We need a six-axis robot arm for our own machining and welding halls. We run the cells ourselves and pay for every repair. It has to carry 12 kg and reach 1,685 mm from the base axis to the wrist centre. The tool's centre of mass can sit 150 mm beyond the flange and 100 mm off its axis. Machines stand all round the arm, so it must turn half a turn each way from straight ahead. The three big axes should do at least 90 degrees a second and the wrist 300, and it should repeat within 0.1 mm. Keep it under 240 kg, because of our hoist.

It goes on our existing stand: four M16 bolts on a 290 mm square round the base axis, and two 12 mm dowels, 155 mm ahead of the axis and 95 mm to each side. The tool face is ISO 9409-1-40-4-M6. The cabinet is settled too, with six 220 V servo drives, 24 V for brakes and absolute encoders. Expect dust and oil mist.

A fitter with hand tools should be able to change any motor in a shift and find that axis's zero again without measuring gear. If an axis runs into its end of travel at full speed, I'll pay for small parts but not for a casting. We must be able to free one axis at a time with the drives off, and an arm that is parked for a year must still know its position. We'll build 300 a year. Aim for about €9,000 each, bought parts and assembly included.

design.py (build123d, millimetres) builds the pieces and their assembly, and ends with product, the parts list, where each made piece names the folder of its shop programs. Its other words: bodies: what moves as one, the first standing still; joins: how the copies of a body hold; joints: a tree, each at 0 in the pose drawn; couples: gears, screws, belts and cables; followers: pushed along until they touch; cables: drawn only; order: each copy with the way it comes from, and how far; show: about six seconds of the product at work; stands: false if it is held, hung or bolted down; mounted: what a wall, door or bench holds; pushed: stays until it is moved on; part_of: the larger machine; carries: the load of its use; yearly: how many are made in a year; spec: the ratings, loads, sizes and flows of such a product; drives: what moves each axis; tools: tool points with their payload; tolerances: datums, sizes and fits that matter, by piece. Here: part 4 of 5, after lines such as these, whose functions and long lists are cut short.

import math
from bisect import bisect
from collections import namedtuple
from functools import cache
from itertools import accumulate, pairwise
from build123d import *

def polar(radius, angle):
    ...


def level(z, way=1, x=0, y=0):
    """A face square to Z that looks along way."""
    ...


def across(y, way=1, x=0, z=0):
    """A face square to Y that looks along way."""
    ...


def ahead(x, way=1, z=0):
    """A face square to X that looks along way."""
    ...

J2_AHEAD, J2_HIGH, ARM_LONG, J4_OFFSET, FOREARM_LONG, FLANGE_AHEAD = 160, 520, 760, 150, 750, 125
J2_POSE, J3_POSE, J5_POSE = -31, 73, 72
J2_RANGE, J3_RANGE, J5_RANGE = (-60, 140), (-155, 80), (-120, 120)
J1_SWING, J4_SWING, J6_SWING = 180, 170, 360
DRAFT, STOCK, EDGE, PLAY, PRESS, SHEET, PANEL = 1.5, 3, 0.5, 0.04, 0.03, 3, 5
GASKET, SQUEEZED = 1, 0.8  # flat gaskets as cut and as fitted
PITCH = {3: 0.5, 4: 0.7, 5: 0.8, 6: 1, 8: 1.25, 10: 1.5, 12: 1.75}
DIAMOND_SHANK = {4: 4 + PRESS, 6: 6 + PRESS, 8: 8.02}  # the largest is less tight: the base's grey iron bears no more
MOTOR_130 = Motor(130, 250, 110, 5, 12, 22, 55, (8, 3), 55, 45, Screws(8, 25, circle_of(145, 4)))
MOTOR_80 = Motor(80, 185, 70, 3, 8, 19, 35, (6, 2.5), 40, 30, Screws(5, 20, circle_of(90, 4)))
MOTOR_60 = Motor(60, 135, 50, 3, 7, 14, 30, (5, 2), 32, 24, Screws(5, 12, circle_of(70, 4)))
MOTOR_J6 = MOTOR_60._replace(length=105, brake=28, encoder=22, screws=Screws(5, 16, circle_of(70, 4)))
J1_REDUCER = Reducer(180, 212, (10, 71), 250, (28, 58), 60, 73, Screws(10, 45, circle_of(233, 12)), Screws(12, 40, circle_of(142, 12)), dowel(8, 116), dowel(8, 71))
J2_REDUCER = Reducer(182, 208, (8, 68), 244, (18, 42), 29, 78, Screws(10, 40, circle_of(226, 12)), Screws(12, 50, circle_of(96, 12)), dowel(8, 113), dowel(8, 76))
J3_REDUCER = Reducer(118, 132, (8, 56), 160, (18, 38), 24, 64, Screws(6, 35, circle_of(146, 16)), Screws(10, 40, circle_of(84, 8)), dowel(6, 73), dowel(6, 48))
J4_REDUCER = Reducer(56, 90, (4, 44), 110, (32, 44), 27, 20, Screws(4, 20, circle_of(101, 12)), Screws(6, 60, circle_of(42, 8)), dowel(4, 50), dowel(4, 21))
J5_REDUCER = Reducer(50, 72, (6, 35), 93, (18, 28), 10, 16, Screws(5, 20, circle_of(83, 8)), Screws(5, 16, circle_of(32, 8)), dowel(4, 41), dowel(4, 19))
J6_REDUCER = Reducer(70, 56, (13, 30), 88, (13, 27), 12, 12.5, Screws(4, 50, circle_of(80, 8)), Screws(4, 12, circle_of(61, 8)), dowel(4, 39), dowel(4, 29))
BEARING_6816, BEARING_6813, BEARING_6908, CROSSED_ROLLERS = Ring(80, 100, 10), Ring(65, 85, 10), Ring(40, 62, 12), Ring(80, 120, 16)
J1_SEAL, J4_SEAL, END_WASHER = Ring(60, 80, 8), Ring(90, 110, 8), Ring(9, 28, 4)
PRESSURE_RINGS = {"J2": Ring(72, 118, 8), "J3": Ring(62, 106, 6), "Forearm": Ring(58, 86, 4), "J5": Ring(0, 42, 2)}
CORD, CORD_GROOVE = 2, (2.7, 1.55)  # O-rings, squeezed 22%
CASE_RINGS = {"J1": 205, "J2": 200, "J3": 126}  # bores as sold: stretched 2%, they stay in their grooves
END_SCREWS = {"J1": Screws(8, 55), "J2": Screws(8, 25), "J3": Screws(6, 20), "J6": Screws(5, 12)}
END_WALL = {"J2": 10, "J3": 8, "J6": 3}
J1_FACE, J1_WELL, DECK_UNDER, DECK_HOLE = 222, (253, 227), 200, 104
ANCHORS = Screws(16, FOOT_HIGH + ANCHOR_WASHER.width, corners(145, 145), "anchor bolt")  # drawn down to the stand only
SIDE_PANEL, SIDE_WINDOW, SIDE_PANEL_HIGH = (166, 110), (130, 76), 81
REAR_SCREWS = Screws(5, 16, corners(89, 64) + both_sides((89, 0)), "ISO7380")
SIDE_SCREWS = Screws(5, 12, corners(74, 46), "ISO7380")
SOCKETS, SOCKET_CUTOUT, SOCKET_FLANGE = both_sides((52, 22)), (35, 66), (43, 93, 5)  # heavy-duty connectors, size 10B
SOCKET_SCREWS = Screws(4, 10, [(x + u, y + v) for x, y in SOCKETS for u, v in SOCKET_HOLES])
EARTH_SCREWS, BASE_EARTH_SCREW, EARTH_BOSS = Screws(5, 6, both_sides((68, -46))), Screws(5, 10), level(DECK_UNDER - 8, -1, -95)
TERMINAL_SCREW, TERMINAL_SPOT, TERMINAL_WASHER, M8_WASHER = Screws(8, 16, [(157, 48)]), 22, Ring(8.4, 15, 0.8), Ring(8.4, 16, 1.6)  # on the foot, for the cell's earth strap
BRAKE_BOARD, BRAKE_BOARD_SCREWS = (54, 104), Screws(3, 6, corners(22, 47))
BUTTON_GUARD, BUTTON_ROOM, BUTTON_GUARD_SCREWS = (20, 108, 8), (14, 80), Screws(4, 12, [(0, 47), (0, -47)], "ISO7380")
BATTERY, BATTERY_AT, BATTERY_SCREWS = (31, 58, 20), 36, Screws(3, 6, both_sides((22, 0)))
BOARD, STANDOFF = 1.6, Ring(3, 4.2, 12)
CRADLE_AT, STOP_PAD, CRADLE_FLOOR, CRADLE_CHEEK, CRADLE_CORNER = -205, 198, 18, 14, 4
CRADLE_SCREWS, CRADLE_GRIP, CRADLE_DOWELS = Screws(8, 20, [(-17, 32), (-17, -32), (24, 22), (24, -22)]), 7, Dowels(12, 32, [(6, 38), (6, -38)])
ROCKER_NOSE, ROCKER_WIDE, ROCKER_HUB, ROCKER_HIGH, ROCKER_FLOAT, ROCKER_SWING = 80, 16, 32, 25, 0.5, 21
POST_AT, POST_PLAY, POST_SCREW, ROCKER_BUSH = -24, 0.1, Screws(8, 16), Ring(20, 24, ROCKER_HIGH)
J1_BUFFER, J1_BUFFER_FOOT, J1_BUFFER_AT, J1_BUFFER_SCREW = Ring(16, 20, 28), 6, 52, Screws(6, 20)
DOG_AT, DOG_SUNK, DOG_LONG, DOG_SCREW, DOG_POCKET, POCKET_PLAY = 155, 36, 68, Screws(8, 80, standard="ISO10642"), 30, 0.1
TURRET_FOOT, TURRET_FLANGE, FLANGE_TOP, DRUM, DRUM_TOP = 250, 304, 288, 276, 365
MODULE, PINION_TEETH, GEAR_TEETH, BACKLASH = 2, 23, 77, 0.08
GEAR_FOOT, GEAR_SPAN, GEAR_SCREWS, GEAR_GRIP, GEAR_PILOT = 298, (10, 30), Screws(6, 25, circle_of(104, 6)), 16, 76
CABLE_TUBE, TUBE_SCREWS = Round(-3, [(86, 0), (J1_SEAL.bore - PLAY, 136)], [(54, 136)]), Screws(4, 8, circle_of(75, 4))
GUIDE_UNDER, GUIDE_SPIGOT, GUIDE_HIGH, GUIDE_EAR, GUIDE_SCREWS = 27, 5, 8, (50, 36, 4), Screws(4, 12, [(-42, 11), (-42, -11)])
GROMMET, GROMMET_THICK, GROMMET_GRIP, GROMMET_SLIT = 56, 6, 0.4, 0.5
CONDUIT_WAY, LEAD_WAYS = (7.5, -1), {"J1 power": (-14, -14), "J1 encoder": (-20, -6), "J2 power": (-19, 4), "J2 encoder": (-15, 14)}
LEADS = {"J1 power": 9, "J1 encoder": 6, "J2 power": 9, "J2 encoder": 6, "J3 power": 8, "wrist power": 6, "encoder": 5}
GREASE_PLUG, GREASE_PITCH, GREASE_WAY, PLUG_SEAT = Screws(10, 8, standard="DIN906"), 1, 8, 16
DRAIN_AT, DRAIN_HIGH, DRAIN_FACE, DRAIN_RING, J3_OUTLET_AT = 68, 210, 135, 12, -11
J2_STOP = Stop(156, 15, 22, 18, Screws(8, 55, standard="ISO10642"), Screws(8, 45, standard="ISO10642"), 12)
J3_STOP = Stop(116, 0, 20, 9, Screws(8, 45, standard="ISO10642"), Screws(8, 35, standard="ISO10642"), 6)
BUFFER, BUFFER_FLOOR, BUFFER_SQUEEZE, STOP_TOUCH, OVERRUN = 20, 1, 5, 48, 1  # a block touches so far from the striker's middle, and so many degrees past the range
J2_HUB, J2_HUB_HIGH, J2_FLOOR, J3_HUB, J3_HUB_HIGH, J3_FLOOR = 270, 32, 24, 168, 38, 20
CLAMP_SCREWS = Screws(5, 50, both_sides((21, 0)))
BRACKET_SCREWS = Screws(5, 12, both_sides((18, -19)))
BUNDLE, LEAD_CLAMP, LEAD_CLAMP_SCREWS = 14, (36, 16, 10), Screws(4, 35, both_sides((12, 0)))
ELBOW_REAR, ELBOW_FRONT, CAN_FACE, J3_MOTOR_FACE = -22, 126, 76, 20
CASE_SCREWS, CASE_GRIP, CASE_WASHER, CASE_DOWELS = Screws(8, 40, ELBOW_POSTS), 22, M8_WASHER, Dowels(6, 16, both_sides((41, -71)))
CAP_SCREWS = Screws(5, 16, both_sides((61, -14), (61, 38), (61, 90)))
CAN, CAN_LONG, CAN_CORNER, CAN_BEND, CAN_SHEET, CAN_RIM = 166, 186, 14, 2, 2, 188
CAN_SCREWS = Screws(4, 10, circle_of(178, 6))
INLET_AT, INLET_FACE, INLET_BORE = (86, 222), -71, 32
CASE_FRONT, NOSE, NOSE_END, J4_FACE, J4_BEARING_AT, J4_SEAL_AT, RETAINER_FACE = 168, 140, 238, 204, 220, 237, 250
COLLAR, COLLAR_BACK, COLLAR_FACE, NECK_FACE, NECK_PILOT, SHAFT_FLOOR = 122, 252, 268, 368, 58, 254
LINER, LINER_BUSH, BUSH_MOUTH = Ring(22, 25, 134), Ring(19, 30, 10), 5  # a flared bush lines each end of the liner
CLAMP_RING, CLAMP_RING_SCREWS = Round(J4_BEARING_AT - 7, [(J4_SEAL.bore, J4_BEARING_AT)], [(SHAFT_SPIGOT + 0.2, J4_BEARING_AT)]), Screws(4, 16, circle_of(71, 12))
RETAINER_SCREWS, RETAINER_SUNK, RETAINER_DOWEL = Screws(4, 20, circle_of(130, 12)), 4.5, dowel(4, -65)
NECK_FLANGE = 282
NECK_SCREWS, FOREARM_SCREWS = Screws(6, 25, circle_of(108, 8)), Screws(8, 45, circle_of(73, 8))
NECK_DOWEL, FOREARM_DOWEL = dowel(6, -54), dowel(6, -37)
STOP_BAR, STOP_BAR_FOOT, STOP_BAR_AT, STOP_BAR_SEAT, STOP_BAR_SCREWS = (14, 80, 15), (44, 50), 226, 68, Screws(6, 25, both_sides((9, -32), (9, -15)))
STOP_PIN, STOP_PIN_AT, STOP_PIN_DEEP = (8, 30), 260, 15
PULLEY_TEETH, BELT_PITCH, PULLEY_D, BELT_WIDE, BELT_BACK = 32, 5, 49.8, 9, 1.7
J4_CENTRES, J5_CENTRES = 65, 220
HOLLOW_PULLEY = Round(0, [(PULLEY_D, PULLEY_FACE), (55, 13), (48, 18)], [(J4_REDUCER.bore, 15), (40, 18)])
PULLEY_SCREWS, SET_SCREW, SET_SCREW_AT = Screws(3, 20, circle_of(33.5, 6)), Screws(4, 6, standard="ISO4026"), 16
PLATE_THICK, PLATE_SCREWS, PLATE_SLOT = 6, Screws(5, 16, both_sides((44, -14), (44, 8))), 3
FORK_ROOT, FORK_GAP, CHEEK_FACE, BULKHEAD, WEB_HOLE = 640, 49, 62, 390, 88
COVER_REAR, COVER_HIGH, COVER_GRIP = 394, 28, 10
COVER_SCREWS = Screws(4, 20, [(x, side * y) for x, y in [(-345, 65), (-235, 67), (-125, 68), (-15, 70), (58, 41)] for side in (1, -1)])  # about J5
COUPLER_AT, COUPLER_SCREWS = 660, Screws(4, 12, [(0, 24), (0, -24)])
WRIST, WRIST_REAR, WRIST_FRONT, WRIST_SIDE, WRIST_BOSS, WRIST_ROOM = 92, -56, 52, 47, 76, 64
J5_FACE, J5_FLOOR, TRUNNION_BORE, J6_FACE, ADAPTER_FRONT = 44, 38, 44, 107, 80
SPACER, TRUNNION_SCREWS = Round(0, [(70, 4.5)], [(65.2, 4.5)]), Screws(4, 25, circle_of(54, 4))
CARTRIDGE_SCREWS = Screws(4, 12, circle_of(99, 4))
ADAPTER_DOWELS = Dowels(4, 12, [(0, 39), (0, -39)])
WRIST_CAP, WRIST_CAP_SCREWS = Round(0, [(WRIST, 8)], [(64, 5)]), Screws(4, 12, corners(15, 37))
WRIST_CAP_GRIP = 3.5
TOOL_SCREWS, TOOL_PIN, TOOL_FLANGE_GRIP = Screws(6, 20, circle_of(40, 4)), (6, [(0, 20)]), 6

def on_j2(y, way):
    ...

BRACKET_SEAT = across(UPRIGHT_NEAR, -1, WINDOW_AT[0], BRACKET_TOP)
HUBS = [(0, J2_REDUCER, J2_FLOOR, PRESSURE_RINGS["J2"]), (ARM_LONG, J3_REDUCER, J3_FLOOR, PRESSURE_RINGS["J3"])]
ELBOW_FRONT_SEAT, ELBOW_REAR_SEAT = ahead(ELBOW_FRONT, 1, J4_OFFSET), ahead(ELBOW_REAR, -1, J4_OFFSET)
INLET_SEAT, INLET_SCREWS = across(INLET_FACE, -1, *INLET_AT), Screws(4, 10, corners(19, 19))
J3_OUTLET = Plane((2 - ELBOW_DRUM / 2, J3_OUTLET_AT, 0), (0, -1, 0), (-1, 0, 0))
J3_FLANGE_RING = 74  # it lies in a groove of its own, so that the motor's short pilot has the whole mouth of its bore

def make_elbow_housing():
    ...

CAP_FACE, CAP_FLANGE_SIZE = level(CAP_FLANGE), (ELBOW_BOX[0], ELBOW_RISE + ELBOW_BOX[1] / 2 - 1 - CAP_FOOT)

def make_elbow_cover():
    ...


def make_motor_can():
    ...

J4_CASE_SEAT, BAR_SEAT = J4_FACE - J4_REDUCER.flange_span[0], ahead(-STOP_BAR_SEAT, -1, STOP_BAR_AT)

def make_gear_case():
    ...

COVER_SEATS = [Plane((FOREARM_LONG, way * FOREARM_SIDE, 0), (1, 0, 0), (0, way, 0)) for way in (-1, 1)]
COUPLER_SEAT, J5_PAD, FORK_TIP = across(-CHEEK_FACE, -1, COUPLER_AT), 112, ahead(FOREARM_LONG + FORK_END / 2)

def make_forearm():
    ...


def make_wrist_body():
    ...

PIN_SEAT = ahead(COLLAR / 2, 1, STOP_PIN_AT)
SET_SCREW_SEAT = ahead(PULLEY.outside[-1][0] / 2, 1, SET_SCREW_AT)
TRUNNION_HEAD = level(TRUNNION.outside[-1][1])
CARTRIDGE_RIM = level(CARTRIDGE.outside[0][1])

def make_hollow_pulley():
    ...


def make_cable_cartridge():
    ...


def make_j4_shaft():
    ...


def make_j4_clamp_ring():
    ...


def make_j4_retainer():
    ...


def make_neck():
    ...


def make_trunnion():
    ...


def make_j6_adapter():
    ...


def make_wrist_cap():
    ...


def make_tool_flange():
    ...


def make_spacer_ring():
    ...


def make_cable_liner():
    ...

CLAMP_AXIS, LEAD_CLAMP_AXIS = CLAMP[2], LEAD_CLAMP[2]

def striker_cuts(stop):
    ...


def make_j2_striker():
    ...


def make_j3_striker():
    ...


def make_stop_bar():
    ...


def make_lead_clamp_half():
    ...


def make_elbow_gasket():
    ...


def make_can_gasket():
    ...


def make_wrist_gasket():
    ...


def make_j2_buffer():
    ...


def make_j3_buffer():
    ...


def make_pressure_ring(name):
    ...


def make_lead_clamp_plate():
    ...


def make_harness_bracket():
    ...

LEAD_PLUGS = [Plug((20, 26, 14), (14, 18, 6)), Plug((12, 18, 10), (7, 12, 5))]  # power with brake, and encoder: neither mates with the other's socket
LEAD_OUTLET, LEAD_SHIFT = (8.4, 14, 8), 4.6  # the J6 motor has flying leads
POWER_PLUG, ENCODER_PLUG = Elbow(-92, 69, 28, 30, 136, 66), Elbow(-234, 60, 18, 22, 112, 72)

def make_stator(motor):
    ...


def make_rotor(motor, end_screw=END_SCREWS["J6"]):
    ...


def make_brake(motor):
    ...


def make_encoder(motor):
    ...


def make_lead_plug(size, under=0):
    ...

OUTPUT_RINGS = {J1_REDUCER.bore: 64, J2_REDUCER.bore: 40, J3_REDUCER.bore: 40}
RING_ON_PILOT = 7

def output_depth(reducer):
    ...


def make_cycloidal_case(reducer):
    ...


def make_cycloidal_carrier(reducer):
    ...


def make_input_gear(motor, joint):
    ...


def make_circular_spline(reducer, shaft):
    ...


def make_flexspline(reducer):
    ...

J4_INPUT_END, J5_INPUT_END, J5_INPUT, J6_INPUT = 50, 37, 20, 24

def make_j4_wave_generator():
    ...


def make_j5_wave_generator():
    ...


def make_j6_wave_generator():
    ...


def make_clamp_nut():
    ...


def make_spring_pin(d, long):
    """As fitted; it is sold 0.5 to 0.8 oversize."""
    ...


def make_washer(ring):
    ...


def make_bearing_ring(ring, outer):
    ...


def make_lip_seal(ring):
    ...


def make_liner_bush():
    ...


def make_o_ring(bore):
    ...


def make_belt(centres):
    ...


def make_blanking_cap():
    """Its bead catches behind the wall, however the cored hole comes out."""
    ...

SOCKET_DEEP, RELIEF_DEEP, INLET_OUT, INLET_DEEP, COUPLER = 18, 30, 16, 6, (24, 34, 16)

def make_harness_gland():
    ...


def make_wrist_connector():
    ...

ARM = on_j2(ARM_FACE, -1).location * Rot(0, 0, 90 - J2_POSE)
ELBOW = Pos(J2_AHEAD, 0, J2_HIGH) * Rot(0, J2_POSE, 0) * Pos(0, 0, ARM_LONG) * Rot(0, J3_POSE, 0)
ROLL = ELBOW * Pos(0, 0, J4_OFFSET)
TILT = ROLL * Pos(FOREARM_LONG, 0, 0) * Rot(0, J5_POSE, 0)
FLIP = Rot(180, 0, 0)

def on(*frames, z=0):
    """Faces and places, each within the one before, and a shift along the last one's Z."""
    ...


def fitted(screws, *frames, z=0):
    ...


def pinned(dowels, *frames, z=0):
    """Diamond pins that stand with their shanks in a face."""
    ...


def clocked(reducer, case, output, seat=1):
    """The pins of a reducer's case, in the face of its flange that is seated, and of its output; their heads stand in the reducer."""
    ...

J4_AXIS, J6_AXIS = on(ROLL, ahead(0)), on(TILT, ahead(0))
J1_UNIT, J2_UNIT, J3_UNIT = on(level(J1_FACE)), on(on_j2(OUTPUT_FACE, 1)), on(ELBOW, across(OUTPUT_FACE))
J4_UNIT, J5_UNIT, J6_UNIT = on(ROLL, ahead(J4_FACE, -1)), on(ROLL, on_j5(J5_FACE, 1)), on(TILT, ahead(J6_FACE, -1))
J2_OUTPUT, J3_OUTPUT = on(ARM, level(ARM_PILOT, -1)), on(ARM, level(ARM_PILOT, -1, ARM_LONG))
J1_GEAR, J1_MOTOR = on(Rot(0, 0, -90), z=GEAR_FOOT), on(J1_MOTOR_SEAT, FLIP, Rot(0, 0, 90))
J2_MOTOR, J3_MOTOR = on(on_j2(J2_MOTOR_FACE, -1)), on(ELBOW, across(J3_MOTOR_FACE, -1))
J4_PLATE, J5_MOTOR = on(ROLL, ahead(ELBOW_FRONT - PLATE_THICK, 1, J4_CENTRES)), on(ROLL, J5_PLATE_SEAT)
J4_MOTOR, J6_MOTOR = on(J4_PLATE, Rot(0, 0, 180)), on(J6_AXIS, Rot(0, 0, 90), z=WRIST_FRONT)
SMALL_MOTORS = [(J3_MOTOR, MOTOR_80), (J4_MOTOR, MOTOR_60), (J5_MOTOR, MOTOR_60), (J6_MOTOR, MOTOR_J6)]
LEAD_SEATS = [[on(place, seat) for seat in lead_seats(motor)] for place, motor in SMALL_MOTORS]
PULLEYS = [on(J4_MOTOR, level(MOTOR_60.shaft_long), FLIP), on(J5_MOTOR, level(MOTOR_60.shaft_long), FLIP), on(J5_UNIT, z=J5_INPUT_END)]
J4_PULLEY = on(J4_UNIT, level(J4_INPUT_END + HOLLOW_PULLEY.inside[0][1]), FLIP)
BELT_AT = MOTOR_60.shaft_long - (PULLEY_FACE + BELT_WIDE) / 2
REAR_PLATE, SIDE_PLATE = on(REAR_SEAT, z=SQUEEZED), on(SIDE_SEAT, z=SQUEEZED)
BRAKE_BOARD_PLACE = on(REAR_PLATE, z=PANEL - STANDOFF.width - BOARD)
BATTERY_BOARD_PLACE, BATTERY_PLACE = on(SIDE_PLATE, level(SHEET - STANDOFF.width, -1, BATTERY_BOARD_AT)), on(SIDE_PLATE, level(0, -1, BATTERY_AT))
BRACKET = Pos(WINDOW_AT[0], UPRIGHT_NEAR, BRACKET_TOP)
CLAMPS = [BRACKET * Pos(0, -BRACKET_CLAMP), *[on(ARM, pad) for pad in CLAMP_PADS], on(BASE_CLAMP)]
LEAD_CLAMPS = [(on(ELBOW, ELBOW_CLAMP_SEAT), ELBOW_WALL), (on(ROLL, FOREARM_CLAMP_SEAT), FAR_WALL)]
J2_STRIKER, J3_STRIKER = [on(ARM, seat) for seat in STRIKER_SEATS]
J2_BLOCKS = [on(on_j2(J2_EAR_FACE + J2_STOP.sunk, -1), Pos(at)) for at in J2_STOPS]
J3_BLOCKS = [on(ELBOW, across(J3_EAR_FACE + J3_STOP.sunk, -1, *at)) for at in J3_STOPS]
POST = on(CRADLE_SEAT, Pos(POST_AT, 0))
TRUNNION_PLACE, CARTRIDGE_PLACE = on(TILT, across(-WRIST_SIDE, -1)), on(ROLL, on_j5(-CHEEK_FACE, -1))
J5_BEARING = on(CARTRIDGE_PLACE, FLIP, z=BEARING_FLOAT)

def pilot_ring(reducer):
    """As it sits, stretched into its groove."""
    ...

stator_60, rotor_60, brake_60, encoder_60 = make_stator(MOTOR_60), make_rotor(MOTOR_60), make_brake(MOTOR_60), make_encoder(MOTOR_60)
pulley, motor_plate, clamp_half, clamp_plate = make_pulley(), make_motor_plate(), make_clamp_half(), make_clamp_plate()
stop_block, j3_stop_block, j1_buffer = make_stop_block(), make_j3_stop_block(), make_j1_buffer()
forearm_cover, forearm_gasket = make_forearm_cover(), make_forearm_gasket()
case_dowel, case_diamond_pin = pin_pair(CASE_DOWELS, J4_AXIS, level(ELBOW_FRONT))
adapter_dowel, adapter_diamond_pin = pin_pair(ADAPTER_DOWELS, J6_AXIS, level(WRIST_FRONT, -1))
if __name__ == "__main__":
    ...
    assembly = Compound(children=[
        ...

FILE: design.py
        *fitted(J3_REDUCER.output_screws, ARM, level(J3_FLOOR, x=ARM_LONG), z=PRESSURE_RINGS["J3"].width),  # J3 carrier screw
        *[fitted(GREASE_PLUG, ARM, level(floor, x=x))[0] for x, _, floor, _ in HUBS],  # Grease plug
        *[place * stop_block for place in J2_BLOCKS],  # Stop block
        *[fitted(J2_STOP.screw, place, z=J2_STOP.sunk + J2_STOP.proud)[0] for place in J2_BLOCKS],  # Stop screw
        *[place * j3_stop_block for place in J3_BLOCKS],  # J3 stop block
        *[fitted(J3_STOP.screw, place, z=J3_STOP.sunk + J3_STOP.proud)[0] for place in J3_BLOCKS],  # J3 stop screw
        J2_STRIKER * make_j2_striker(),  # J2 striker-1
        *fitted(J2_STOP.striker_screw, J2_STRIKER, z=J2_STOP.proud),  # J2 striker screw
        *[J2_STRIKER * Pos(x, y, BUFFER_FLOOR) * make_j2_buffer() for x, y in striker_cuts(J2_STOP)[0].points],  # J2 buffer
        J3_STRIKER * make_j3_striker(),  # J3 striker-1
        *fitted(J3_STOP.striker_screw, J3_STRIKER, z=J3_STOP.proud),  # J3 striker screw
        *[J3_STRIKER * Pos(x, y, BUFFER_FLOOR) * make_j3_buffer() for x, y in striker_cuts(J3_STOP)[0].points],  # J3 buffer
        BRACKET * make_harness_bracket(),  # Harness bracket-1
        *fitted(BRACKET_SCREWS, BRACKET_SEAT, z=SHEET),  # Bracket screw
        *[half * clamp_half for place in CLAMPS for half in (place, on(place, level(2 * CLAMP_AXIS, -1)))],  # Clamp half
        on(CLAMPS[0], z=2 * CLAMP_AXIS) * clamp_plate,  # Turret clamp plate-1
        *[on(place, z=2 * CLAMP_AXIS) * clamp_plate for place in CLAMPS[1:]],  # Clamp plate
        *[screw for place in CLAMPS for screw in fitted(CLAMP_SCREWS, place, z=2 * CLAMP_AXIS + SHEET)],  # Clamp screw
        *[on(CLAMPS[0], level(-SHEET, -1, *at)) * make_clamp_nut() for at in CLAMP_SCREWS.points],  # Clamp nut

        ELBOW * make_elbow_housing(),  # Elbow housing-1
        J3_UNIT * make_cycloidal_case(J3_REDUCER),  # J3 reducer case-1
        J3_OUTPUT * make_cycloidal_carrier(J3_REDUCER),  # J3 reducer carrier-1
        J3_MOTOR * make_input_gear(MOTOR_80, "J3"),  # J3 input gear-1
        on(J3_UNIT, z=J3_REDUCER.flange_span[1] + RING_ON_PILOT) * pilot_ring(J3_REDUCER),  # J3 case O-ring-1
        *fitted(J3_REDUCER.case_screws, J3_UNIT, level(J3_REDUCER.flange_span[0], -1)),  # J3 case screw
        *clocked(J3_REDUCER, J3_UNIT, J3_OUTPUT),  # J3 dowel
        J3_MOTOR * make_stator(MOTOR_80),  # J3 motor stator-1
        J3_MOTOR * make_rotor(MOTOR_80, END_SCREWS["J3"]),  # J3 motor rotor-1
        J3_MOTOR * make_brake(MOTOR_80),  # J3 motor brake-1
        J3_MOTOR * make_encoder(MOTOR_80),  # J3 motor encoder-1
        on(J3_MOTOR, z=CORD_GROOVE[1] / 2) * make_o_ring(J3_FLANGE_RING),  # J3 flange O-ring-1
        *[seats[0] * make_lead_plug(LEAD_PLUGS[0]) for seats in LEAD_SEATS[:3]],  # Lead plug
        *[seats[1] * make_lead_plug(LEAD_PLUGS[1]) for seats in LEAD_SEATS[:3]],  # Encoder lead plug
        *fitted(MOTOR_80.screws, J3_MOTOR, FLIP, z=MOTOR_80.flange),  # J3 flange screw
        *fitted(END_SCREWS["J3"], J3_MOTOR, z=MOTOR_80.shaft_long + END_WALL["J3"]),  # J3 end screw
        *fitted(GREASE_PLUG, ELBOW, J3_OUTLET),  # Grease plug
        on(ELBOW, across(CAN_FACE)) * make_can_gasket(),  # Can gasket-1
        on(ELBOW, across(CAN_FACE + SQUEEZED + CAN_LONG, -1)) * make_motor_can(),  # Motor can-1
        *fitted(CAN_SCREWS, ELBOW, across(CAN_FACE + SQUEEZED + CAN_SHEET)),  # Can screw
        on(ELBOW, INLET_SEAT) * make_harness_gland(),  # Harness gland-1
        *fitted(INLET_SCREWS, ELBOW, INLET_SEAT, z=4),  # Inlet screw
        on(ELBOW, ELBOW_REAR_SEAT) * make_elbow_gasket(),  # Elbow gasket-1
        on(ELBOW, ELBOW_REAR_SEAT, z=SQUEEZED) * make_elbow_cover(),  # Elbow cover-1
        *fitted(CAP_SCREWS, ELBOW, ELBOW_REAR_SEAT, CAP_FACE, z=SQUEEZED),  # Elbow cover screw

        J4_AXIS * make_gear_case(),  # Gear case-1
        case_dowel,  # Case dowel-1
        case_diamond_pin,  # Case diamond pin-1
        *[J4_AXIS * Pos(x, y, ELBOW_FRONT + CASE_GRIP) * make_washer(CASE_WASHER) for x, y in CASE_SCREWS.points],  # Gear case washer
        *fitted(CASE_SCREWS, J4_AXIS, z=ELBOW_FRONT + CASE_GRIP + CASE_WASHER.width),  # Gear case screw
        J4_UNIT * make_circular_spline(J4_REDUCER, HOLLOW_PULLEY.inside[1][0]),  # J4 circular spline-1
        J4_UNIT * make_flexspline(J4_REDUCER),  # J4 flexspline-1
        J4_UNIT * make_j4_wave_generator(),  # J4 wave generator-1
        *fitted(J4_REDUCER.case_screws, J4_UNIT, z=J4_REDUCER.flange_span[1]),  # J4 case screw
        *clocked(J4_REDUCER, J4_UNIT, J4_UNIT, seat=0),  # J4 dowel
        J4_PULLEY * make_hollow_pulley(),  # Hollow pulley-1
        *fitted(PULLEY_SCREWS, J4_PULLEY, FLIP),  # Pulley screw
        *[place * motor_plate for place in (J4_PLATE, J5_MOTOR)],  # Motor plate
        *fitted(PLATE_SCREWS, J4_PLATE, level(0, -1)),  # J4 plate screw
        *[place * stator_60 for place in (J4_MOTOR, J5_MOTOR)],  # Wrist motor stator
        *[place * rotor_60 for place in (J4_MOTOR, J5_MOTOR)],  # Wrist motor rotor
        *[place * brake_60 for place in (J4_MOTOR, J5_MOTOR)],  # Wrist motor brake
        *[place * encoder_60 for place in (J4_MOTOR, J5_MOTOR)],  # Wrist motor encoder
        *fitted(MOTOR_60.screws, J4_MOTOR, FLIP, z=MOTOR_60.flange),  # J4 flange screw
        *[place * pulley for place in PULLEYS],  # Pulley
        *[fitted(SET_SCREW, place, SET_SCREW_SEAT)[0] for place in PULLEYS],  # Set screw
        on(J4_PLATE, z=BELT_AT) * make_belt(J4_CENTRES),  # J4 belt-1
        J4_AXIS * make_j4_shaft(),  # J4 shaft-1
        on(J4_AXIS, z=J4_BEARING_AT) * make_bearing_ring(CROSSED_ROLLERS, False),  # J4 bearing inner ring-1
        on(J4_AXIS, z=J4_BEARING_AT) * make_bearing_ring(CROSSED_ROLLERS, True),  # J4 bearing outer ring-1
        J4_AXIS * make_j4_clamp_ring(),  # J4 clamp ring-1
        *fitted(CLAMP_RING_SCREWS, J4_AXIS, level(CLAMP_RING.start, -1)),  # Clamp ring screw
        J4_AXIS * make_j4_retainer(),  # J4 retainer-1
        *fitted(RETAINER_SCREWS, J4_AXIS, z=RETAINER_FACE - RETAINER_SUNK),  # Retainer screw
        *pinned(RETAINER_DOWEL, J4_AXIS, z=NOSE_END),  # Retainer dowel
        on(J4_AXIS, z=J4_SEAL_AT) * make_lip_seal(J4_SEAL),  # J4 lip seal-1
        on(J4_AXIS, z=SHAFT_FLOOR - LINER.width) * make_cable_liner(),  # Cable liner-1
        *[on(J4_AXIS, end) * make_liner_bush() for end in (level(SHAFT_FLOOR - LINER.width, -1), level(SHAFT_FLOOR))],  # Liner bush
        *[half * make_lead_clamp_half() for place, _ in LEAD_CLAMPS for half in (place, on(place, level(2 * LEAD_CLAMP_AXIS, -1)))],  # Lead clamp half
        *[on(place, z=2 * LEAD_CLAMP_AXIS) * make_lead_clamp_plate() for place, _ in LEAD_CLAMPS],  # Lead clamp plate
        *[screw for place, wall in LEAD_CLAMPS for screw in fitted(LEAD_CLAMP_SCREWS, place, FLIP, z=wall)],  # Lead clamp screw
        *fitted(J4_REDUCER.output_screws, J4_AXIS, z=SHAFT_FLOOR),  # J4 output screw
        on(J4_AXIS, PIN_SEAT, z=-STOP_PIN_DEEP) * make_spring_pin(*STOP_PIN),  # Stop pin-1
        on(J4_AXIS, BAR_SEAT) * make_stop_bar(),  # Stop bar-1
        *fitted(STOP_BAR_SCREWS, J4_AXIS, BAR_SEAT, z=STOP_BAR[2]),  # Bar screw
        J4_AXIS * make_neck(),  # Neck-1
        *fitted(NECK_SCREWS, J4_AXIS, z=NECK_FLANGE),  # Neck screw
        *pinned(NECK_DOWEL, J4_AXIS, z=COLLAR_FACE),  # Neck dowel
        *pinned(FOREARM_DOWEL, J4_AXIS, z=NECK_FACE),  # Neck dowel

        ROLL * make_forearm(),  # Forearm-1
        on(J4_AXIS, z=BULKHEAD) * make_pressure_ring("Forearm"),  # Forearm pressure ring-1
        *fitted(FOREARM_SCREWS, J4_AXIS, z=BULKHEAD + PRESSURE_RINGS["Forearm"].width),  # Forearm screw
        on(J4_AXIS, z=FORK_ROOT) * make_blanking_cap(),  # Blanking cap-1
        *[on(ROLL, seat) * forearm_gasket for seat in COVER_SEATS],  # Forearm gasket
        *[on(ROLL, seat, z=SQUEEZED) * forearm_cover for seat in COVER_SEATS],  # Forearm cover
        *[screw for seat in COVER_SEATS for screw in fitted(COVER_SCREWS, ROLL, seat, z=SQUEEZED + COVER_GRIP)],  # Forearm cover screw
        J5_UNIT * make_circular_spline(J5_REDUCER, J5_INPUT),  # J5 circular spline-1
        on(TILT, across(J5_FACE)) * make_flexspline(J5_REDUCER),  # J5 flexspline-1
        J5_UNIT * make_j5_wave_generator(),  # J5 wave generator-1
        *fitted(J5_REDUCER.case_screws, J5_UNIT, z=J5_REDUCER.flange_span[1]),  # J5 case screw
        *clocked(J5_REDUCER, J5_UNIT, on(TILT, across(J5_FACE)), seat=0),  # J5 dowel
        on(TILT, across(J5_FLOOR, -1)) * make_pressure_ring("J5"),  # J5 pressure disc-1
        *fitted(J5_REDUCER.output_screws, TILT, across(J5_FLOOR, -1), z=PRESSURE_RINGS["J5"].width),  # J5 output screw
        *fitted(PLATE_SCREWS, J5_MOTOR, z=PLATE_THICK),  # J5 plate screw
        *fitted(MOTOR_60.screws, J5_MOTOR, FLIP, z=MOTOR_60.flange),  # J5 flange screw
        on(J5_MOTOR, z=BELT_AT) * make_belt(J5_CENTRES),  # J5 belt-1
        J5_BEARING * make_bearing_ring(BEARING_6813, False),  # Wrist bearing inner ring-1
        J5_BEARING * make_bearing_ring(BEARING_6813, True),  # Wrist bearing outer ring-1
        TRUNNION_PLACE * make_trunnion(),  # Trunnion-1
        TRUNNION_PLACE * make_spacer_ring(),  # Spacer ring-1
        *fitted(TRUNNION_SCREWS, TRUNNION_PLACE, TRUNNION_HEAD),  # Trunnion screw
        CARTRIDGE_PLACE * make_cable_cartridge(),  # Cable cartridge-1
        *fitted(CARTRIDGE_SCREWS, CARTRIDGE_PLACE, CARTRIDGE_RIM),  # Cartridge screw
        on(ROLL, COUPLER_SEAT) * make_wrist_connector(),  # Wrist connector-1
        *fitted(COUPLER_SCREWS, ROLL, COUPLER_SEAT, z=SHEET),  # Coupler screw

        TILT * make_wrist_body(),  # Wrist body-1
        on(TILT, ahead(WRIST_REAR, -1)) * make_wrist_gasket(),  # Wrist gasket-1
        on(TILT, ahead(WRIST_REAR, -1), z=SQUEEZED) * make_wrist_cap(),  # Wrist cap-1
        *fitted(WRIST_CAP_SCREWS, TILT, ahead(WRIST_REAR, -1), z=SQUEEZED + WRIST_CAP_GRIP),  # Wrist cap screw
        J6_AXIS * make_j6_adapter(),  # J6 adapter-1
        adapter_dowel,  # Adapter dowel-1
        adapter_diamond_pin,  # Adapter diamond pin-1
        J6_MOTOR * make_stator(MOTOR_J6),  # J6 motor stator-1
        J6_MOTOR * make_rotor(MOTOR_J6),  # J6 motor rotor-1
        J6_MOTOR * make_brake(MOTOR_J6),  # J6 motor brake-1
        J6_MOTOR * make_encoder(MOTOR_J6),  # J6 motor encoder-1
        *fitted(MOTOR_J6.screws, J6_MOTOR, FLIP, z=MOTOR_J6.flange),  # J6 flange screw
        J6_UNIT * make_circular_spline(J6_REDUCER, J6_INPUT),  # J6 circular spline-1
        J6_UNIT * make_flexspline(J6_REDUCER),  # J6 flexspline-1
        J6_MOTOR * make_j6_wave_generator(),  # J6 wave generator-1
        *fitted(END_SCREWS["J6"], J6_MOTOR, z=MOTOR_J6.shaft_long + END_WALL["J6"]),  # J6 end screw
        *fitted(J6_REDUCER.case_screws, J6_UNIT, level(J6_REDUCER.flange_span[0], -1)),  # J6 case screw
        *clocked(J6_REDUCER, J6_UNIT, J6_UNIT),  # J6 dowel
        J6_AXIS * make_tool_flange(),  # Tool flange-1
        *fitted(J6_REDUCER.output_screws, J6_AXIS, z=J6_FACE + TOOL_FLANGE_GRIP),  # J6 output screw
    ])


# Pieces

BLUE, STEEL, BLACK, ZINC, ALUMINIUM = "#0f5aa8 paint", "steel", "blackened steel", "zinc steel", "aluminium"
MADE = {
    "Base": ("cast iron", BLUE), "Turret": ("ductile iron", BLUE), "Lower arm": ("aluminium A356", BLUE),
    "Elbow housing": ("aluminium A356", BLUE), "Elbow cover": ("aluminium A356", BLUE), "Gear case": ("aluminium A356", BLUE),
    "Forearm": ("aluminium A356", BLUE), "Forearm cover": ("aluminium A356", BLUE), "Wrist body": ("aluminium A356", BLUE),
    "Motor can": ("aluminium 1050-H14", BLUE), "Neck": ("aluminium 6061-T6", BLUE), "J6 adapter": ("aluminium 6061-T6", BLUE), "Wrist cap": ("aluminium 6061-T6", BLUE),
    "Centre gear": ("case-hardening steel 16MnCr5", STEEL), "Pinion": ("case-hardening steel 16MnCr5", STEEL),
    "Cable tube": ("steel C45", BLACK), "Cable liner": ("stainless steel 304", "stainless steel"), "J4 shaft": ("alloy steel 42CrMo4", BLUE),
    "Trunnion": ("steel C45", BLACK), "Spacer ring": ("steel C45", BLACK), "Tool flange": ("alloy steel 42CrMo4", BLACK),
    "Pulley": ("aluminium 6061-T6", ALUMINIUM), "Hollow pulley": ("aluminium 6061-T6", ALUMINIUM), "Motor plate": ("mild steel S235", ZINC),
    **{f"Stop {name}": ("alloy steel 42CrMo4", BLUE) for name in ("cradle", "rocker", "dog", "block", "bar")},
    "Connector plate": ("mild steel S235", "#12395e paint"), "Side cover": ("steel DC01", BLUE), "Harness bracket": ("steel DC01", BLUE), "Clamp plate": ("steel DC01", "black zinc steel"),
    "Clamp half": ("acetal (POM)", "black plastic"), "Cable cartridge": ("acetal (POM)", "white plastic"),
    **{f"{name} gasket": ("rubber NBR", "black rubber") for name in ("Connector", "Side", "Elbow", "Can", "Forearm", "Wrist")},
    "Brake release board": ("FR4", "green plastic"), "Battery board": ("FR4", "green plastic"),
    "J3 stop block": ("alloy steel 42CrMo4", BLUE), **{f"{joint} buffer": ("rubber NBR", "black rubber") for joint in ("J2", "J3")},  # 90 Shore A
    "J1 buffer": ("mild steel S235", BLUE),
    "J2 pressure ring": ("steel C45", BLUE), "J3 pressure ring": ("steel C45", BLUE), "Forearm pressure ring": ("steel C45", BLACK), "J5 pressure disc": ("steel C45", BLACK),
    "Cable guide": ("PA12", "black plastic"), "Button guard": ("PA12", "black plastic"), "Cable grommet": ("rubber NBR", "black rubber"),
    "J2 striker": ("alloy steel 42CrMo4", BLUE), "J3 striker": ("alloy steel 42CrMo4", BLUE), "J4 retainer": ("steel C45", BLUE), "J4 clamp ring": ("steel C45", BLACK),
    "Lead clamp half": ("acetal (POM)", "black plastic"), "Lead clamp plate": ("steel DC01", ZINC),
}
SCREW_SETS = {  # the screws, and how many such sets there are
    "Anchor bolt": (ANCHORS, 1), "Rear panel screw": (REAR_SCREWS, 1), "Side panel screw": (SIDE_SCREWS, 1), "Connector screw": (SOCKET_SCREWS, 1),
    "Earth screw": (EARTH_SCREWS, 1), "Board screw": (BRAKE_BOARD_SCREWS, 2), "Holder screw": (BATTERY_SCREWS, 1), "Cradle screw": (CRADLE_SCREWS, 1),
    "Tube screw": (TUBE_SCREWS, 1), "Gear screw": (GEAR_SCREWS, 1), "Dog screw": (DOG_SCREW, 1), "Stop screw": (J2_STOP.screw, 2), "J3 stop screw": (J3_STOP.screw, 2),
    "Bracket screw": (BRACKET_SCREWS, 1), "Clamp screw": (CLAMP_SCREWS, len(CLAMPS)), "Can screw": (CAN_SCREWS, 1), "Inlet screw": (INLET_SCREWS, 1),
    "Elbow cover screw": (CAP_SCREWS, 1), "Gear case screw": (CASE_SCREWS, 1), "Pulley screw": (PULLEY_SCREWS, 1), "Set screw": (SET_SCREW, 3),
    "J4 plate screw": (PLATE_SCREWS, 1), "J5 plate screw": (PLATE_SCREWS, 1), "Bar screw": (STOP_BAR_SCREWS, 1), "Neck screw": (NECK_SCREWS, 1),
    "Forearm screw": (FOREARM_SCREWS, 1), "Forearm cover screw": (COVER_SCREWS, 2), "Trunnion screw": (TRUNNION_SCREWS, 1),
    "Cartridge screw": (CARTRIDGE_SCREWS, 1), "Coupler screw": (COUPLER_SCREWS, 1), "Wrist cap screw": (WRIST_CAP_SCREWS, 1), "Post screw": (POST_SCREW, 1),
    "Base earth screw": (BASE_EARTH_SCREW, 1), "Guide screw": (GUIDE_SCREWS, 1), "Button guard screw": (BUTTON_GUARD_SCREWS, 1),
    "Earth terminal screw": (TERMINAL_SCREW, 1), "J1 buffer screw": (J1_BUFFER_SCREW, 2), "J2 striker screw": (J2_STOP.striker_screw, 1), "J3 striker screw": (J3_STOP.striker_screw, 1),
    "Clamp ring screw": (CLAMP_RING_SCREWS, 1), "Retainer screw": (RETAINER_SCREWS, 1), "Lead clamp screw": (LEAD_CLAMP_SCREWS, len(LEAD_CLAMPS)),
    **{f"{joint} end screw": (screw, 1) for joint, screw in END_SCREWS.items()},
}
PAINTED_OVER = [f"{name} screw" for name in ("J2 carrier", "J3 carrier", "Side panel", "Cradle", "Post", "Stop", "J3 stop", "Can", "Elbow cover", "Gear case", "Bar", "Neck", "Forearm cover",
                                             "J1 buffer", "J2 striker", "J3 striker", "Retainer")]
DRIVE_TRAINS = {"J1": (MOTOR_130, J1_REDUCER, "carrier"), "J2": (MOTOR_130, J2_REDUCER, "carrier"), "J3": (MOTOR_80, J3_REDUCER, "carrier"),
                "J4": (MOTOR_60, J4_REDUCER, "output"), "J5": (MOTOR_60, J5_REDUCER, "output"), "J6": (MOTOR_J6, J6_REDUCER, "output")}
for axis, (servo, gearing, end) in DRIVE_TRAINS.items():
    SCREW_SETS |= {f"{axis} flange screw": (servo.screws, 1), f"{axis} case screw": (gearing.case_screws, 1), f"{axis} {end} screw": (gearing.output_screws, 1)}


def threads(screws, z0, z1):
    return [{"male": False, "d": screws.d, "pitch": PITCH[screws.d], "from": [x, y, z0], "to": [x, y, z1]} for x, y in screws.points]


def plug_thread(plug, male):
    return [{"male": male, "d": plug.thread, "pitch": 1.5, "from": [0, plug.root, plug.at], "to": [0, plug.root + 14, plug.at]}]


def bought(name, grams, finish=STEEL, material=STEEL, tapped_holes=None):
    return {"bought": name, "grams": grams, "finish": finish, "material": material} | ({"threads": tapped_holes} if tapped_holes else {})


def motor_parts(title, rating, brake, motor, joint, grams):
    name, screw, large = f"AC servo motor {rating}, with shaft seal, 24 V brake of {brake} N m and absolute encoder", END_SCREWS[joint], motor == MOTOR_130
    return {f"{title} stator": bought(name, grams[0], "black paint", ALUMINIUM, large and plug_thread(POWER_PLUG, True)),
            f"{title} rotor": bought(name, grams[1], tapped_holes=threads(screw, motor.shaft_long, motor.shaft_long - 2.5 * screw.d)),
            f"{title} brake": bought(name, grams[2], "black paint"),
            f"{title} encoder": bought(name, grams[3], "black paint", ALUMINIUM, large and plug_thread(ENCODER_PLUG, True))}

def reducer_parts(titles, name, reducer, grams, input_threads=None):
    return {titles[0]: bought(name, grams[0], BLACK),
            titles[1]: bought(name, grams[1], BLACK, tapped_holes=threads(reducer.output_screws, 0, output_depth(reducer)) + threads(TUBE_SCREWS, 0, 8) * (reducer == J1_REDUCER)),
            titles[2]: bought(name, grams[2], tapped_holes=input_threads)}


def strain_wave(joint):
    return [f"{joint} circular spline", f"{joint} flexspline", f"{joint} wave generator"]


def cycloidal(joint):
    return [f"{joint} reducer case", f"{joint} reducer carrier", "J1 reducer input" if joint == "J1" else f"{joint} input gear"]


PIECES = {
    **{name: {"folder": name.lower().replace(" ", "_"), "material": material, "finish": finish} for name, (material, finish) in MADE.items()},
    "Turret clamp plate": {"folder": "clamp_plate", "material": MADE["Clamp plate"][0], "finish": ZINC},
    **{name: {"bought": f"{s.standard} M{s.d}x{s.length}", "finish": BLUE if name in PAINTED_OVER else ZINC if s.standard == "ISO7380" else BLACK} for name, (s, _) in SCREW_SETS.items()},
    "Anchor bolt": bought("hexagon-head anchor bolt M16, class 10.9 (its length in the stand isn't drawn)", 80, ZINC,
                          tapped_holes=[{"male": True, "d": ANCHORS.d, "pitch": 2, "from": [0, 0, 0], "to": [0, 0, -ANCHORS.length]}]) | {"hosted": True},
    **motor_parts("Main motor", "220 V 2000 W, 6.4 N m, frame 130", 16, MOTOR_130, "J1", (6000, 2200, 1500, 400)),
    **motor_parts("J3 motor", "220 V 1000 W, 3.2 N m, frame 80", 4, MOTOR_80, "J3", (2300, 850, 650, 150)),
    **motor_parts("Wrist motor", "220 V 400 W, 1.27 N m, frame 60", 1.5, MOTOR_60, "J6", (950, 380, 380, 80)),
    **motor_parts("J6 motor", "220 V 200 W, 0.64 N m, frame 60", 1.5, MOTOR_J6, "J6", (620, 270, 340, 70)),
    **reducer_parts(cycloidal("J1"), "hollow cycloidal reducer size 100C, 36.75:1, 980 N m, with output seal", J1_REDUCER, (8000, 10300, 1200), threads(GEAR_SCREWS, GEAR_FOOT - J1_FACE, GEAR_FOOT - J1_FACE - 12)),
    **reducer_parts(cycloidal("J2"), "cycloidal reducer size 110E, 161:1, 1078 N m, with output seal", J2_REDUCER, (6000, 11150, 250)),
    **reducer_parts(cycloidal("J3"), "cycloidal reducer size 42N, 126:1, 412 N m, with output seal", J3_REDUCER, (2100, 4050, 150)),
    **reducer_parts(strain_wave("J4"), "hollow strain wave reducer size 25, 80:1, 82 N m, cup set in a sealed case with input bearings, no output bearing", J4_REDUCER, (1450, 330, 220), threads(PULLEY_SCREWS, J4_INPUT_END, J4_INPUT_END - 7)),
    **reducer_parts(strain_wave("J5"), "strain wave reducer size 20, 80:1, 44 N m, sealed, with crossed rollers", J5_REDUCER, (700, 240, 170)),
    **reducer_parts(strain_wave("J6"), "strain wave reducer size 17, 50:1, 21 N m, sealed, with crossed rollers", J6_REDUCER, (450, 320, 110)),
    **{f"J1 bearing {ring} ring": bought("ball bearing 6816, 80 x 100 x 10", 75) for ring in ("inner", "outer")},
    **{f"Pinion bearing {ring} ring": bought("ball bearing 6908, 40 x 62 x 12", 55) for ring in ("inner", "outer")},
    **{f"J4 bearing {ring} ring": bought("crossed roller bearing 8016, 80 x 120 x 16, preloaded, sealed, C 30 kN, C0 42 kN", grams) for ring, grams in (("inner", 310), ("outer", 390))},
    **{f"Wrist bearing {ring} ring": bought("ball bearing 6813-2RS, 65 x 85 x 10", 63) for ring in ("inner", "outer")},
    **{f"{joint} lip seal": bought("radial shaft seal {} x {} x {} NBR".format(*seal), 30, "black rubber", "rubber NBR") for joint, seal in (("J1", J1_SEAL), ("J4", J4_SEAL))},
    **{f"{name} O-ring": {"bought": f"ORING {bore}x{CORD}", "material": "rubber NBR"} for name, bore in {
        "Tube": OUTPUT_RINGS[J1_REDUCER.bore], "Carrier": OUTPUT_RINGS[J2_REDUCER.bore], "Main flange": MOTOR_130.pilot, "J3 flange": J3_FLANGE_RING, "Drain": DRAIN_RING}.items()},
    **{f"{joint} case O-ring": bought(f"O-ring {bore} x {CORD} NBR", 2, "black rubber", "rubber NBR") for joint, bore in CASE_RINGS.items()},
    **{f"{joint} belt": bought(f"toothed belt HTD {2 * centres + PULLEY_TEETH * BELT_PITCH}-5M-{BELT_WIDE}", grams, "black rubber", "rubber CR") for joint, centres, grams in (("J4", J4_CENTRES, 10), ("J5", J5_CENTRES, 21))},
    **{f"{name} dowel": {"bought": f"ISO2338 {size.d}x{size.length}"} for name, size in (("Case", CASE_DOWELS), ("Adapter", ADAPTER_DOWELS))},
    **{name: bought(f"diamond locating pin {size.d} x {size.length}, hardened, shank {DIAMOND_SHANK[size.d]} +/-0.004", {4: 0.8, 6: 2.8, 8: 6}[size.d]) for name, size in {
        "Case diamond pin": CASE_DOWELS, "Adapter diamond pin": ADAPTER_DOWELS, "Neck dowel": NECK_DOWEL, "Retainer dowel": RETAINER_DOWEL,
        **{f"{joint} dowel": train[1].case_dowel for joint, train in DRIVE_TRAINS.items()}}.items()},
    "Cradle dowel": bought("heavy slotted spring pin ISO 8752, {} x {}".format(*CRADLE_DOWELS), 18, BLACK, "spring steel"),
    "Rocker bush": bought("oiled sintered bronze bush ISO 2795, {} x {} x {}".format(*ROCKER_BUSH), 24, "brass", "sintered bronze"),
    "Stop pin": bought("heavy slotted spring pin ISO 8752, {} x {}".format(*STOP_PIN), 7, BLACK, "spring steel"),
    "Anchor washer": {"bought": "ISO7089 M16"},
    "Standoff": {"bought": f"STANDOFF M{STANDOFF.bore}x{STANDOFF.width}"},
    "End washer": bought("shaft end washer {} x {} x {}, hardened to 45 HRC".format(*END_WASHER), 17, BLACK),
    "Gear case washer": {"bought": "ISO7089 M8", "finish": BLUE},
    "Clamp nut": {"bought": "ISO7040 M5"},
    "Grease plug": bought("taper plug DIN 906, M10x1, with thread sealant", 3, BLUE,  # drawn parallel
                          tapped_holes=[{"male": True, "d": GREASE_PLUG.d, "pitch": GREASE_PITCH, "from": [0, 0, 0], "to": [0, 0, -GREASE_PLUG.length]}]),
    "Liner bush": bought("flared push-in end bush for steel conduit 25 x 1.5", 3, "black plastic", "PA6"),
    "Blanking cap": bought("rubber blanking cap with bead, for a hole of 88", 40, "black rubber", "rubber NBR"),
    **{f"{name} connector": bought(f"heavy-duty connector size 10B, bulkhead housing with seal and cable clamp, 42 {contacts} and earth, 250 V 10 A", 220, "#b5b2a0 paint", ALUMINIUM)
       for name, contacts in (("Base", "pins"), ("Signal", "sockets"))},
    "Harness gland": bought("flanged conduit gland for a hole of 32, with seal and strain relief", 45, "black plastic", "PA6"),
    "Wrist connector": bought("keyed plug and socket, 14 poles, 250 V 5 A", 18, "white plastic", "PA6"),
    "Power plug": bought("angled round plug M28x1.5 with cable clamp, 7 poles, 250 V 23 A", 130, "#1c1e1a paint", ALUMINIUM, plug_thread(POWER_PLUG, False)),
    "Encoder plug": bought("angled round plug M18x1.5 with cable clamp, 7 poles", 70, "#1c1e1a paint", ALUMINIUM, plug_thread(ENCODER_PLUG, False)),
    "Lead plug": bought("keyed servo power plug with latch, 4 + 2 poles, 250 V 15 A", 12, "grey plastic", "PA6"),
    "Encoder lead plug": bought("keyed servo encoder plug with latch, 7 poles, 30 V 1 A", 4, "black plastic", "PA6"),
    "Battery holder": bought("battery holder 1 x C, with contacts and two leads", 12, "black plastic", "ABS"),
    "Cell": bought("primary lithium cell ER26500 (C), 3.6 V 8.5 Ah", 53, "white plastic"),
    "Stem grommet": bought("silicone lip grommet for a hole of 8, bore 3.2", 0.3, "black rubber", "silicone"),
    "Earth lug": bought("earth ring terminal M5", 2, "brass", "brass"),
    "Earth washer": bought("toothed lock washer DIN 6798 A 5.3", 0.3, ZINC, "spring steel"),  # both are drawn flat
    "Earth terminal washer": bought("toothed lock washer DIN 6798 A 8.4", 0.8, ZINC, "spring steel"),
    "Strap washer": {"bought": "ISO7089 M8"},
}
for earthing in ("Earth screw", "Base earth screw", "Earth terminal screw"):
    PIECES[earthing]["finish"] = ZINC


def each(*names):
    """Copies by name: "Neck" and "Neck screw" give all that there are, "Pulley-2" one, "Standoff-1:4" a run."""
    copies = []
    for name in names:
        piece, _, numbers = name.rpartition("-")
        if numbers[0].isdigit():
            first, _, last = numbers.partition(":")
        else:
            piece, first, last = name, 1, len(SCREW_SETS[name][0].points) * SCREW_SETS[name][1] if name in SCREW_SETS else 1
        copies += [f"{piece}-{k}" for k in range(int(first), int(last or first) + 1)]
    return copies


def housing_of(title, k=1):
    return [f"{title} {part}-{k}" for part in ("stator", "brake", "encoder")]


def whole(title, k=1):
    return housing_of(title, k) + [f"{title} rotor-{k}"]


def spot(place, *point):
    return [round(v, 3) for v in (place * Pos(*point)).position]


def way(place, *direction):
    return [round(v, 6) for v in (place * Pos(*direction)).position - place.position]


# Bodies and joints

BODIES = {
    "base": each("Base", "J1 reducer carrier", "Cable tube"),
    "stop rocker": each("Stop rocker", "Rocker bush"),
    "turret": each("Turret", "J1 reducer case", "J1 case O-ring", "J1 case screw", "J1 dowel-1", "J1 bearing outer ring", "Pinion bearing outer ring", "J1 lip seal", "Stop dog", "Dog screw",
                   *housing_of("Main motor", "1:2"), "Power plug-1:2", "Encoder plug-1:2", "Main flange O-ring-1:2", "J1 flange screw", "J2 flange screw", "Grease plug-1:3", "Grease plug-5:6",
                   "J2 reducer case", "J2 case O-ring", "J2 case screw", "J2 dowel-1", "Stop block-1:2", "Stop screw-1:2", "Cable guide", "Cable grommet", "Guide screw",
                   "Harness bracket", "Bracket screw", "Clamp half-1:2", "Turret clamp plate", "Clamp screw-1:2", "Clamp nut-1:2"),
    "lower arm": each("Lower arm", "J2 reducer carrier", "J3 reducer carrier", "Carrier O-ring-1:2", "J2 pressure ring", "J2 carrier screw", "J3 pressure ring", "J3 carrier screw",
                      "J2 dowel-2", "J3 dowel-2", "Grease plug-7:8", "J2 striker", "J2 striker screw", "J3 striker", "J3 striker screw", "J2 buffer-1:2", "J3 buffer-1:2",
                      "Clamp half-3:6", "Clamp plate-1:2", "Clamp screw-3:6"),
    "elbow": each("Elbow housing", "J3 reducer case", "J3 case O-ring", "J3 case screw", "J3 dowel-1", *housing_of("J3 motor"), "J3 flange O-ring", "J3 flange screw",
                  "Lead plug-1:2", "Encoder lead plug-1:2", "Grease plug-9", "J3 stop block-1:2", "J3 stop screw-1:2", "Can gasket", "Motor can", "Can screw", "Harness gland", "Inlet screw",
                  "Elbow gasket", "Elbow cover", "Elbow cover screw", "Gear case", "Case dowel", "Case diamond pin", "Gear case washer-1:4", "Gear case screw", "J4 circular spline", "J4 case screw", "J4 dowel-1",
                  "Motor plate-1", "J4 plate screw", *housing_of("Wrist motor"), "J4 flange screw", "J4 belt", "J4 bearing outer ring", "J4 lip seal", "Stop bar", "Bar screw",
                  "J4 retainer", "Retainer screw", "Retainer dowel", "Lead clamp half-1:2", "Lead clamp plate-1", "Lead clamp screw-1:2"),
    "forearm": each("Forearm", "J4 flexspline", "J4 shaft", "J4 bearing inner ring", "J4 clamp ring", "Clamp ring screw", "Cable liner", "Liner bush-1:2", "J4 output screw", "J4 dowel-2",
                    "Stop pin", "Neck", "Neck screw", "Neck dowel-1:2", "Lead clamp half-3:4", "Lead clamp plate-2", "Lead clamp screw-3:4",
                    "Forearm pressure ring", "Forearm screw", "Blanking cap", "Forearm gasket-1:2", "Forearm cover-1:2", "Forearm cover screw", "J5 circular spline", "J5 case screw", "J5 dowel-1",
                    "Motor plate-2", "J5 plate screw", *housing_of("Wrist motor", 2), "Lead plug-3", "Encoder lead plug-3", "J5 flange screw", "J5 belt",
                    "Wrist bearing outer ring", "Cable cartridge", "Cartridge screw", "Wrist connector", "Coupler screw"),
    "wrist": each("Wrist body", "J5 flexspline", "J5 pressure disc", "J5 output screw", "J5 dowel-2", "Trunnion", "Spacer ring", "Trunnion screw", "Wrist bearing inner ring",
                  "Wrist gasket", "Wrist cap", "Wrist cap screw", "J6 adapter", "Adapter dowel", "Adapter diamond pin", *housing_of("J6 motor"), "J6 flange screw", "J6 circular spline", "J6 case screw", "J6 dowel-1"),
    "flange": each("Tool flange", "J6 flexspline", "J6 output screw", "J6 dowel-2"),
    "J1 input": each("Centre gear", "J1 reducer input", "Gear screw", "J1 bearing inner ring"),
    "J1 rotor": each("Main motor rotor-1", "Pinion", "Pinion bearing inner ring", "End washer-2", "J1 end screw"),
    "J2 rotor": each("Main motor rotor-2", "J2 input gear", "J2 end screw"),
    "J3 rotor": each("J3 motor rotor", "J3 input gear", "J3 end screw"),
    "J4 input": each("J4 wave generator", "Hollow pulley", "Pulley screw"),
    "J4 rotor": each("Wrist motor rotor-1", "Pulley-1", "Set screw-1"),
    "J5 input": each("J5 wave generator", "Pulley-3", "Set screw-3"),
    "J5 rotor": each("Wrist motor rotor-2", "Pulley-2", "Set screw-2"),
    "J6 rotor": each("J6 motor rotor", "J6 wave generator", "J6 end screw"),
}


def hinge(name, fixed, moves, place, sense=1, ends=None, pose=0):
    joint = {"name": name, "type": "hinge", "on": fixed, "moves": moves, "at": spot(place, 0, 0, 0), "axis": way(place, 0, 0, sense)}
    return joint | ({"range": [end - pose for end in ends]} if ends else {})


def rotor(name, fixed, place, sense=1):
    return hinge(name, fixed, name, place, sense)


def geared(follows, drive, ratio, *between):
    return {"follows": follows, "drive": drive, "ratio": ratio, "between": each(*between), "unit": True}


# The ranges are the controller's; the stops of J1 to J4 begin about one degree beyond them, and steel bears the drives' peak torque. After a crash at speed, what is deformed is renewed.
JOINTS = [
    hinge("J1", "base", "turret", J1_UNIT, 1, (-J1_SWING, J1_SWING)),
    hinge("J2", "turret", "lower arm", on(on_j2(0, 1)), 1, J2_RANGE, J2_POSE),
    hinge("J3", "lower arm", "elbow", on(ELBOW, across(0)), 1, J3_RANGE, J3_POSE),
    hinge("J4", "elbow", "forearm", J4_UNIT, -1, (-J4_SWING, J4_SWING)),
    hinge("J5", "forearm", "wrist", on(TILT, across(0)), 1, J5_RANGE, J5_POSE),
    hinge("J6", "wrist", "flange", J6_UNIT, -1, (-J6_SWING, J6_SWING)),
    hinge("stop rocker", "base", "stop rocker", on(POST, z=CRADLE_FLOOR), 1, (-ROCKER_SWING, ROCKER_SWING)),
    rotor("J1 input", "turret", J1_GEAR), rotor("J1 rotor", "turret", J1_MOTOR, -1), rotor("J2 rotor", "turret", J2_MOTOR, -1), rotor("J3 rotor", "elbow", J3_MOTOR, -1),
    rotor("J4 input", "elbow", J4_PULLEY), rotor("J4 rotor", "elbow", J4_MOTOR), rotor("J5 input", "forearm", PULLEYS[2]), rotor("J5 rotor", "forearm", J5_MOTOR),
    rotor("J6 rotor", "wrist", J6_MOTOR),
]
COUPLES = [
    geared("J1 input", "J1", -36.75, "J1 reducer input", "J1 reducer carrier"),
    {"follows": "J1 rotor", "drive": "J1 input", "ratio": -GEAR_TEETH / PINION_TEETH, "between": each("Pinion", "Centre gear")},
    geared("J2 rotor", "J2", 161, "J2 input gear", "J2 reducer carrier"),
    geared("J3 rotor", "J3", -126, "J3 input gear", "J3 reducer carrier"),
    geared("J4 input", "J4", -80, "J4 wave generator", "J4 flexspline"),
    {"follows": "J4 rotor", "drive": "J4 input", "between": each("Pulley-1", "Hollow pulley"), "belt": "J4 belt-1"},
    geared("J5 input", "J5", -80, "J5 wave generator", "J5 flexspline"),
    {"follows": "J5 rotor", "drive": "J5 input", "between": each("Pulley-2:3"), "belt": "J5 belt-1"},
    geared("J6 rotor", "J6", -50, "J6 wave generator", "J6 flexspline"),
]


def drive(joint, title, k, rated, peak, speed):
    return {"joint": joint, "by": [f"{title} stator-{k}", f"{title} rotor-{k}"], "rated": rated, "peak": peak, "speed": speed, "brake": True}


# Motor torque x ratio x 0.8 (cycloidal) or 0.7 (strain wave), or the reducer's rating where that is less. J4's speed is set by its reducer's 5600 rpm.
DRIVES = [drive("J1", "Main motor", 1, 620, 1850, 145), drive("J2", "Main motor", 2, 820, 2450, 110), drive("J3", "J3 motor", 1, 320, 960, 170),
          drive("J4", "Wrist motor", 1, 71, 178, 420), drive("J5", "Wrist motor", 2, 44, 96, 435), drive("J6", "J6 motor", 1, 21, 44, 522)]


# Cables

def via(body, place, *stations):
    """Stations (x, y, z, and the cable's direction there) in a link's own frame."""
    return [[body, spot(place, *s[:3]), way(place, *Vector(s[3:]).normalized())] for s in stations]


def cable(d, *legs, finish="black rubber"):
    return {"d": d, "finish": finish, "through": [station for leg in legs for station in leg]}


def at_socket(k, u, v):
    """Into a contact on the back of a base connector."""
    return via("base", REAR_PLATE, (SOCKETS[k][0] + u, SOCKETS[k][1] + v, PANEL - SOCKET_DEEP, 0, 0, 1))


def from_relief(k, u, v):
    """Out of that connector's cable clamp."""
    return via("base", REAR_PLATE, (SOCKETS[k][0] + u, SOCKETS[k][1] + v, PANEL - RELIEF_DEEP, 0, 0, -1))


def into_angled(place, plug):
    return via("turret", place, (0, plug.out, plug.at + plug.tail, 0, 0, -1))


def into_motor(body, k, which):
    """Into the power or the encoder plug of a small motor."""
    _, long, high = LEAD_OUTLET if SMALL_MOTORS[k][1] == MOTOR_J6 else LEAD_PLUGS[which].body
    return via(body, LEAD_SEATS[k][which], (0, long / 2, high / 2, 0, -1, 0))


def up_j1(lead, start, coil, turret, end):
    """From a base connector, once round inside the base, and up through the cable tube and the grommet."""
    x, y = LEAD_WAYS[lead]
    return cable(LEADS[lead], start, via("base", HERE, *coil, (x, y, TUBE_ENTRY, 0, 0, 1)), via("turret", HERE, (x, y, DRUM_TOP + GROMMET_THICK, 0, 0, 1), *turret), end)


def in_gland(u, v):
    return [(INLET_AT[0] + u, y, INLET_AT[1] + v, 0, 1, 0) for y in (INLET_FACE - INLET_OUT, INLET_FACE + 3)]


def from_gland(u, v, *stations):
    """Out of the harness, into the elbow."""
    return via("elbow", ELBOW, *in_gland(u, v), *stations)


def in_lead_clamp(seat, *direction):
    return [(*(seat.offset(LEAD_CLAMP_AXIS).origin + Vector(direction) * end * LEAD_CLAMP[1] / 2), *direction) for end in (-1, 1)]


def through_j4(u, v):
    """One of the four leads that run side by side along J4_WAY; u and v are its place in the bundle at the gland."""
    beside, before, through = Vector(u, 0, v), Vector(0, 1, 0), []
    for body, place, stations in J4_WAY:
        for station in stations:
            along = Vector(station[3:]).normalized()
            beside -= (before + along) * (beside.dot(along) / (1 + before.dot(along)))
            through += via(body, place, (*(Vector(station[:3]) + beside), *along))
            before = along
    return through


def at_coupler(end, up):
    """At one end of the wrist connector."""
    return via("forearm", ROLL, (COUPLER_AT + end * COUPLER[0] / 2, -CHEEK_FACE - COUPLER[2] / 2, up * LEAD_SHIFT, 1, 0, 0))


def board_wire(place, at, z, *legs):
    """A twisted pair from a socket of a board."""
    return cable(2.5, via("base", place, (*at, z, 0, 0, 1 if z else -1)), *legs, finish="red plastic")


def brake_wire(outlet, pin):
    """An arch from the brake release board to a pin of X1."""
    start, end = Vector(outlet), Vector(SOCKETS[0]) + Vector(pin)
    top = (start + end) / 2 + Vector(0, 0, PANEL - SOCKET_DEEP - (end - start).length / 2)
    return board_wire(BRAKE_BOARD_PLACE, outlet, 0, via("base", REAR_PLATE, (*top, *(end - start))), at_socket(0, *pin))


def battery_wire(k, outlet):
    """From the battery board to X2, with a spare turn, so that either cover comes off while it is wired."""
    r, (x, z) = 40 - 3.5 * k, SPARE_TURN
    turn = [(x + u, 88 - 3 * n, z + v, -v, 0, u) for n, (u, v) in enumerate(polar(r, angle) for angle in range(90, 451, 90))]
    return board_wire(BATTERY_BOARD_PLACE, outlet, BOARD, via("base", HERE, (20, 136, SIDE_PANEL_HIGH + outlet[1], -1, 0, 0), (-90, 88, z + r, -6, -1, 0), *turn), at_socket(1, 4 * k - 14, -29))


def earth_wire(lug, *legs):
    return cable(3.5, via("base", lug, (17, 0, 2.8, 1, 0, 0.5)), *legs, finish="#8ab81e plastic")
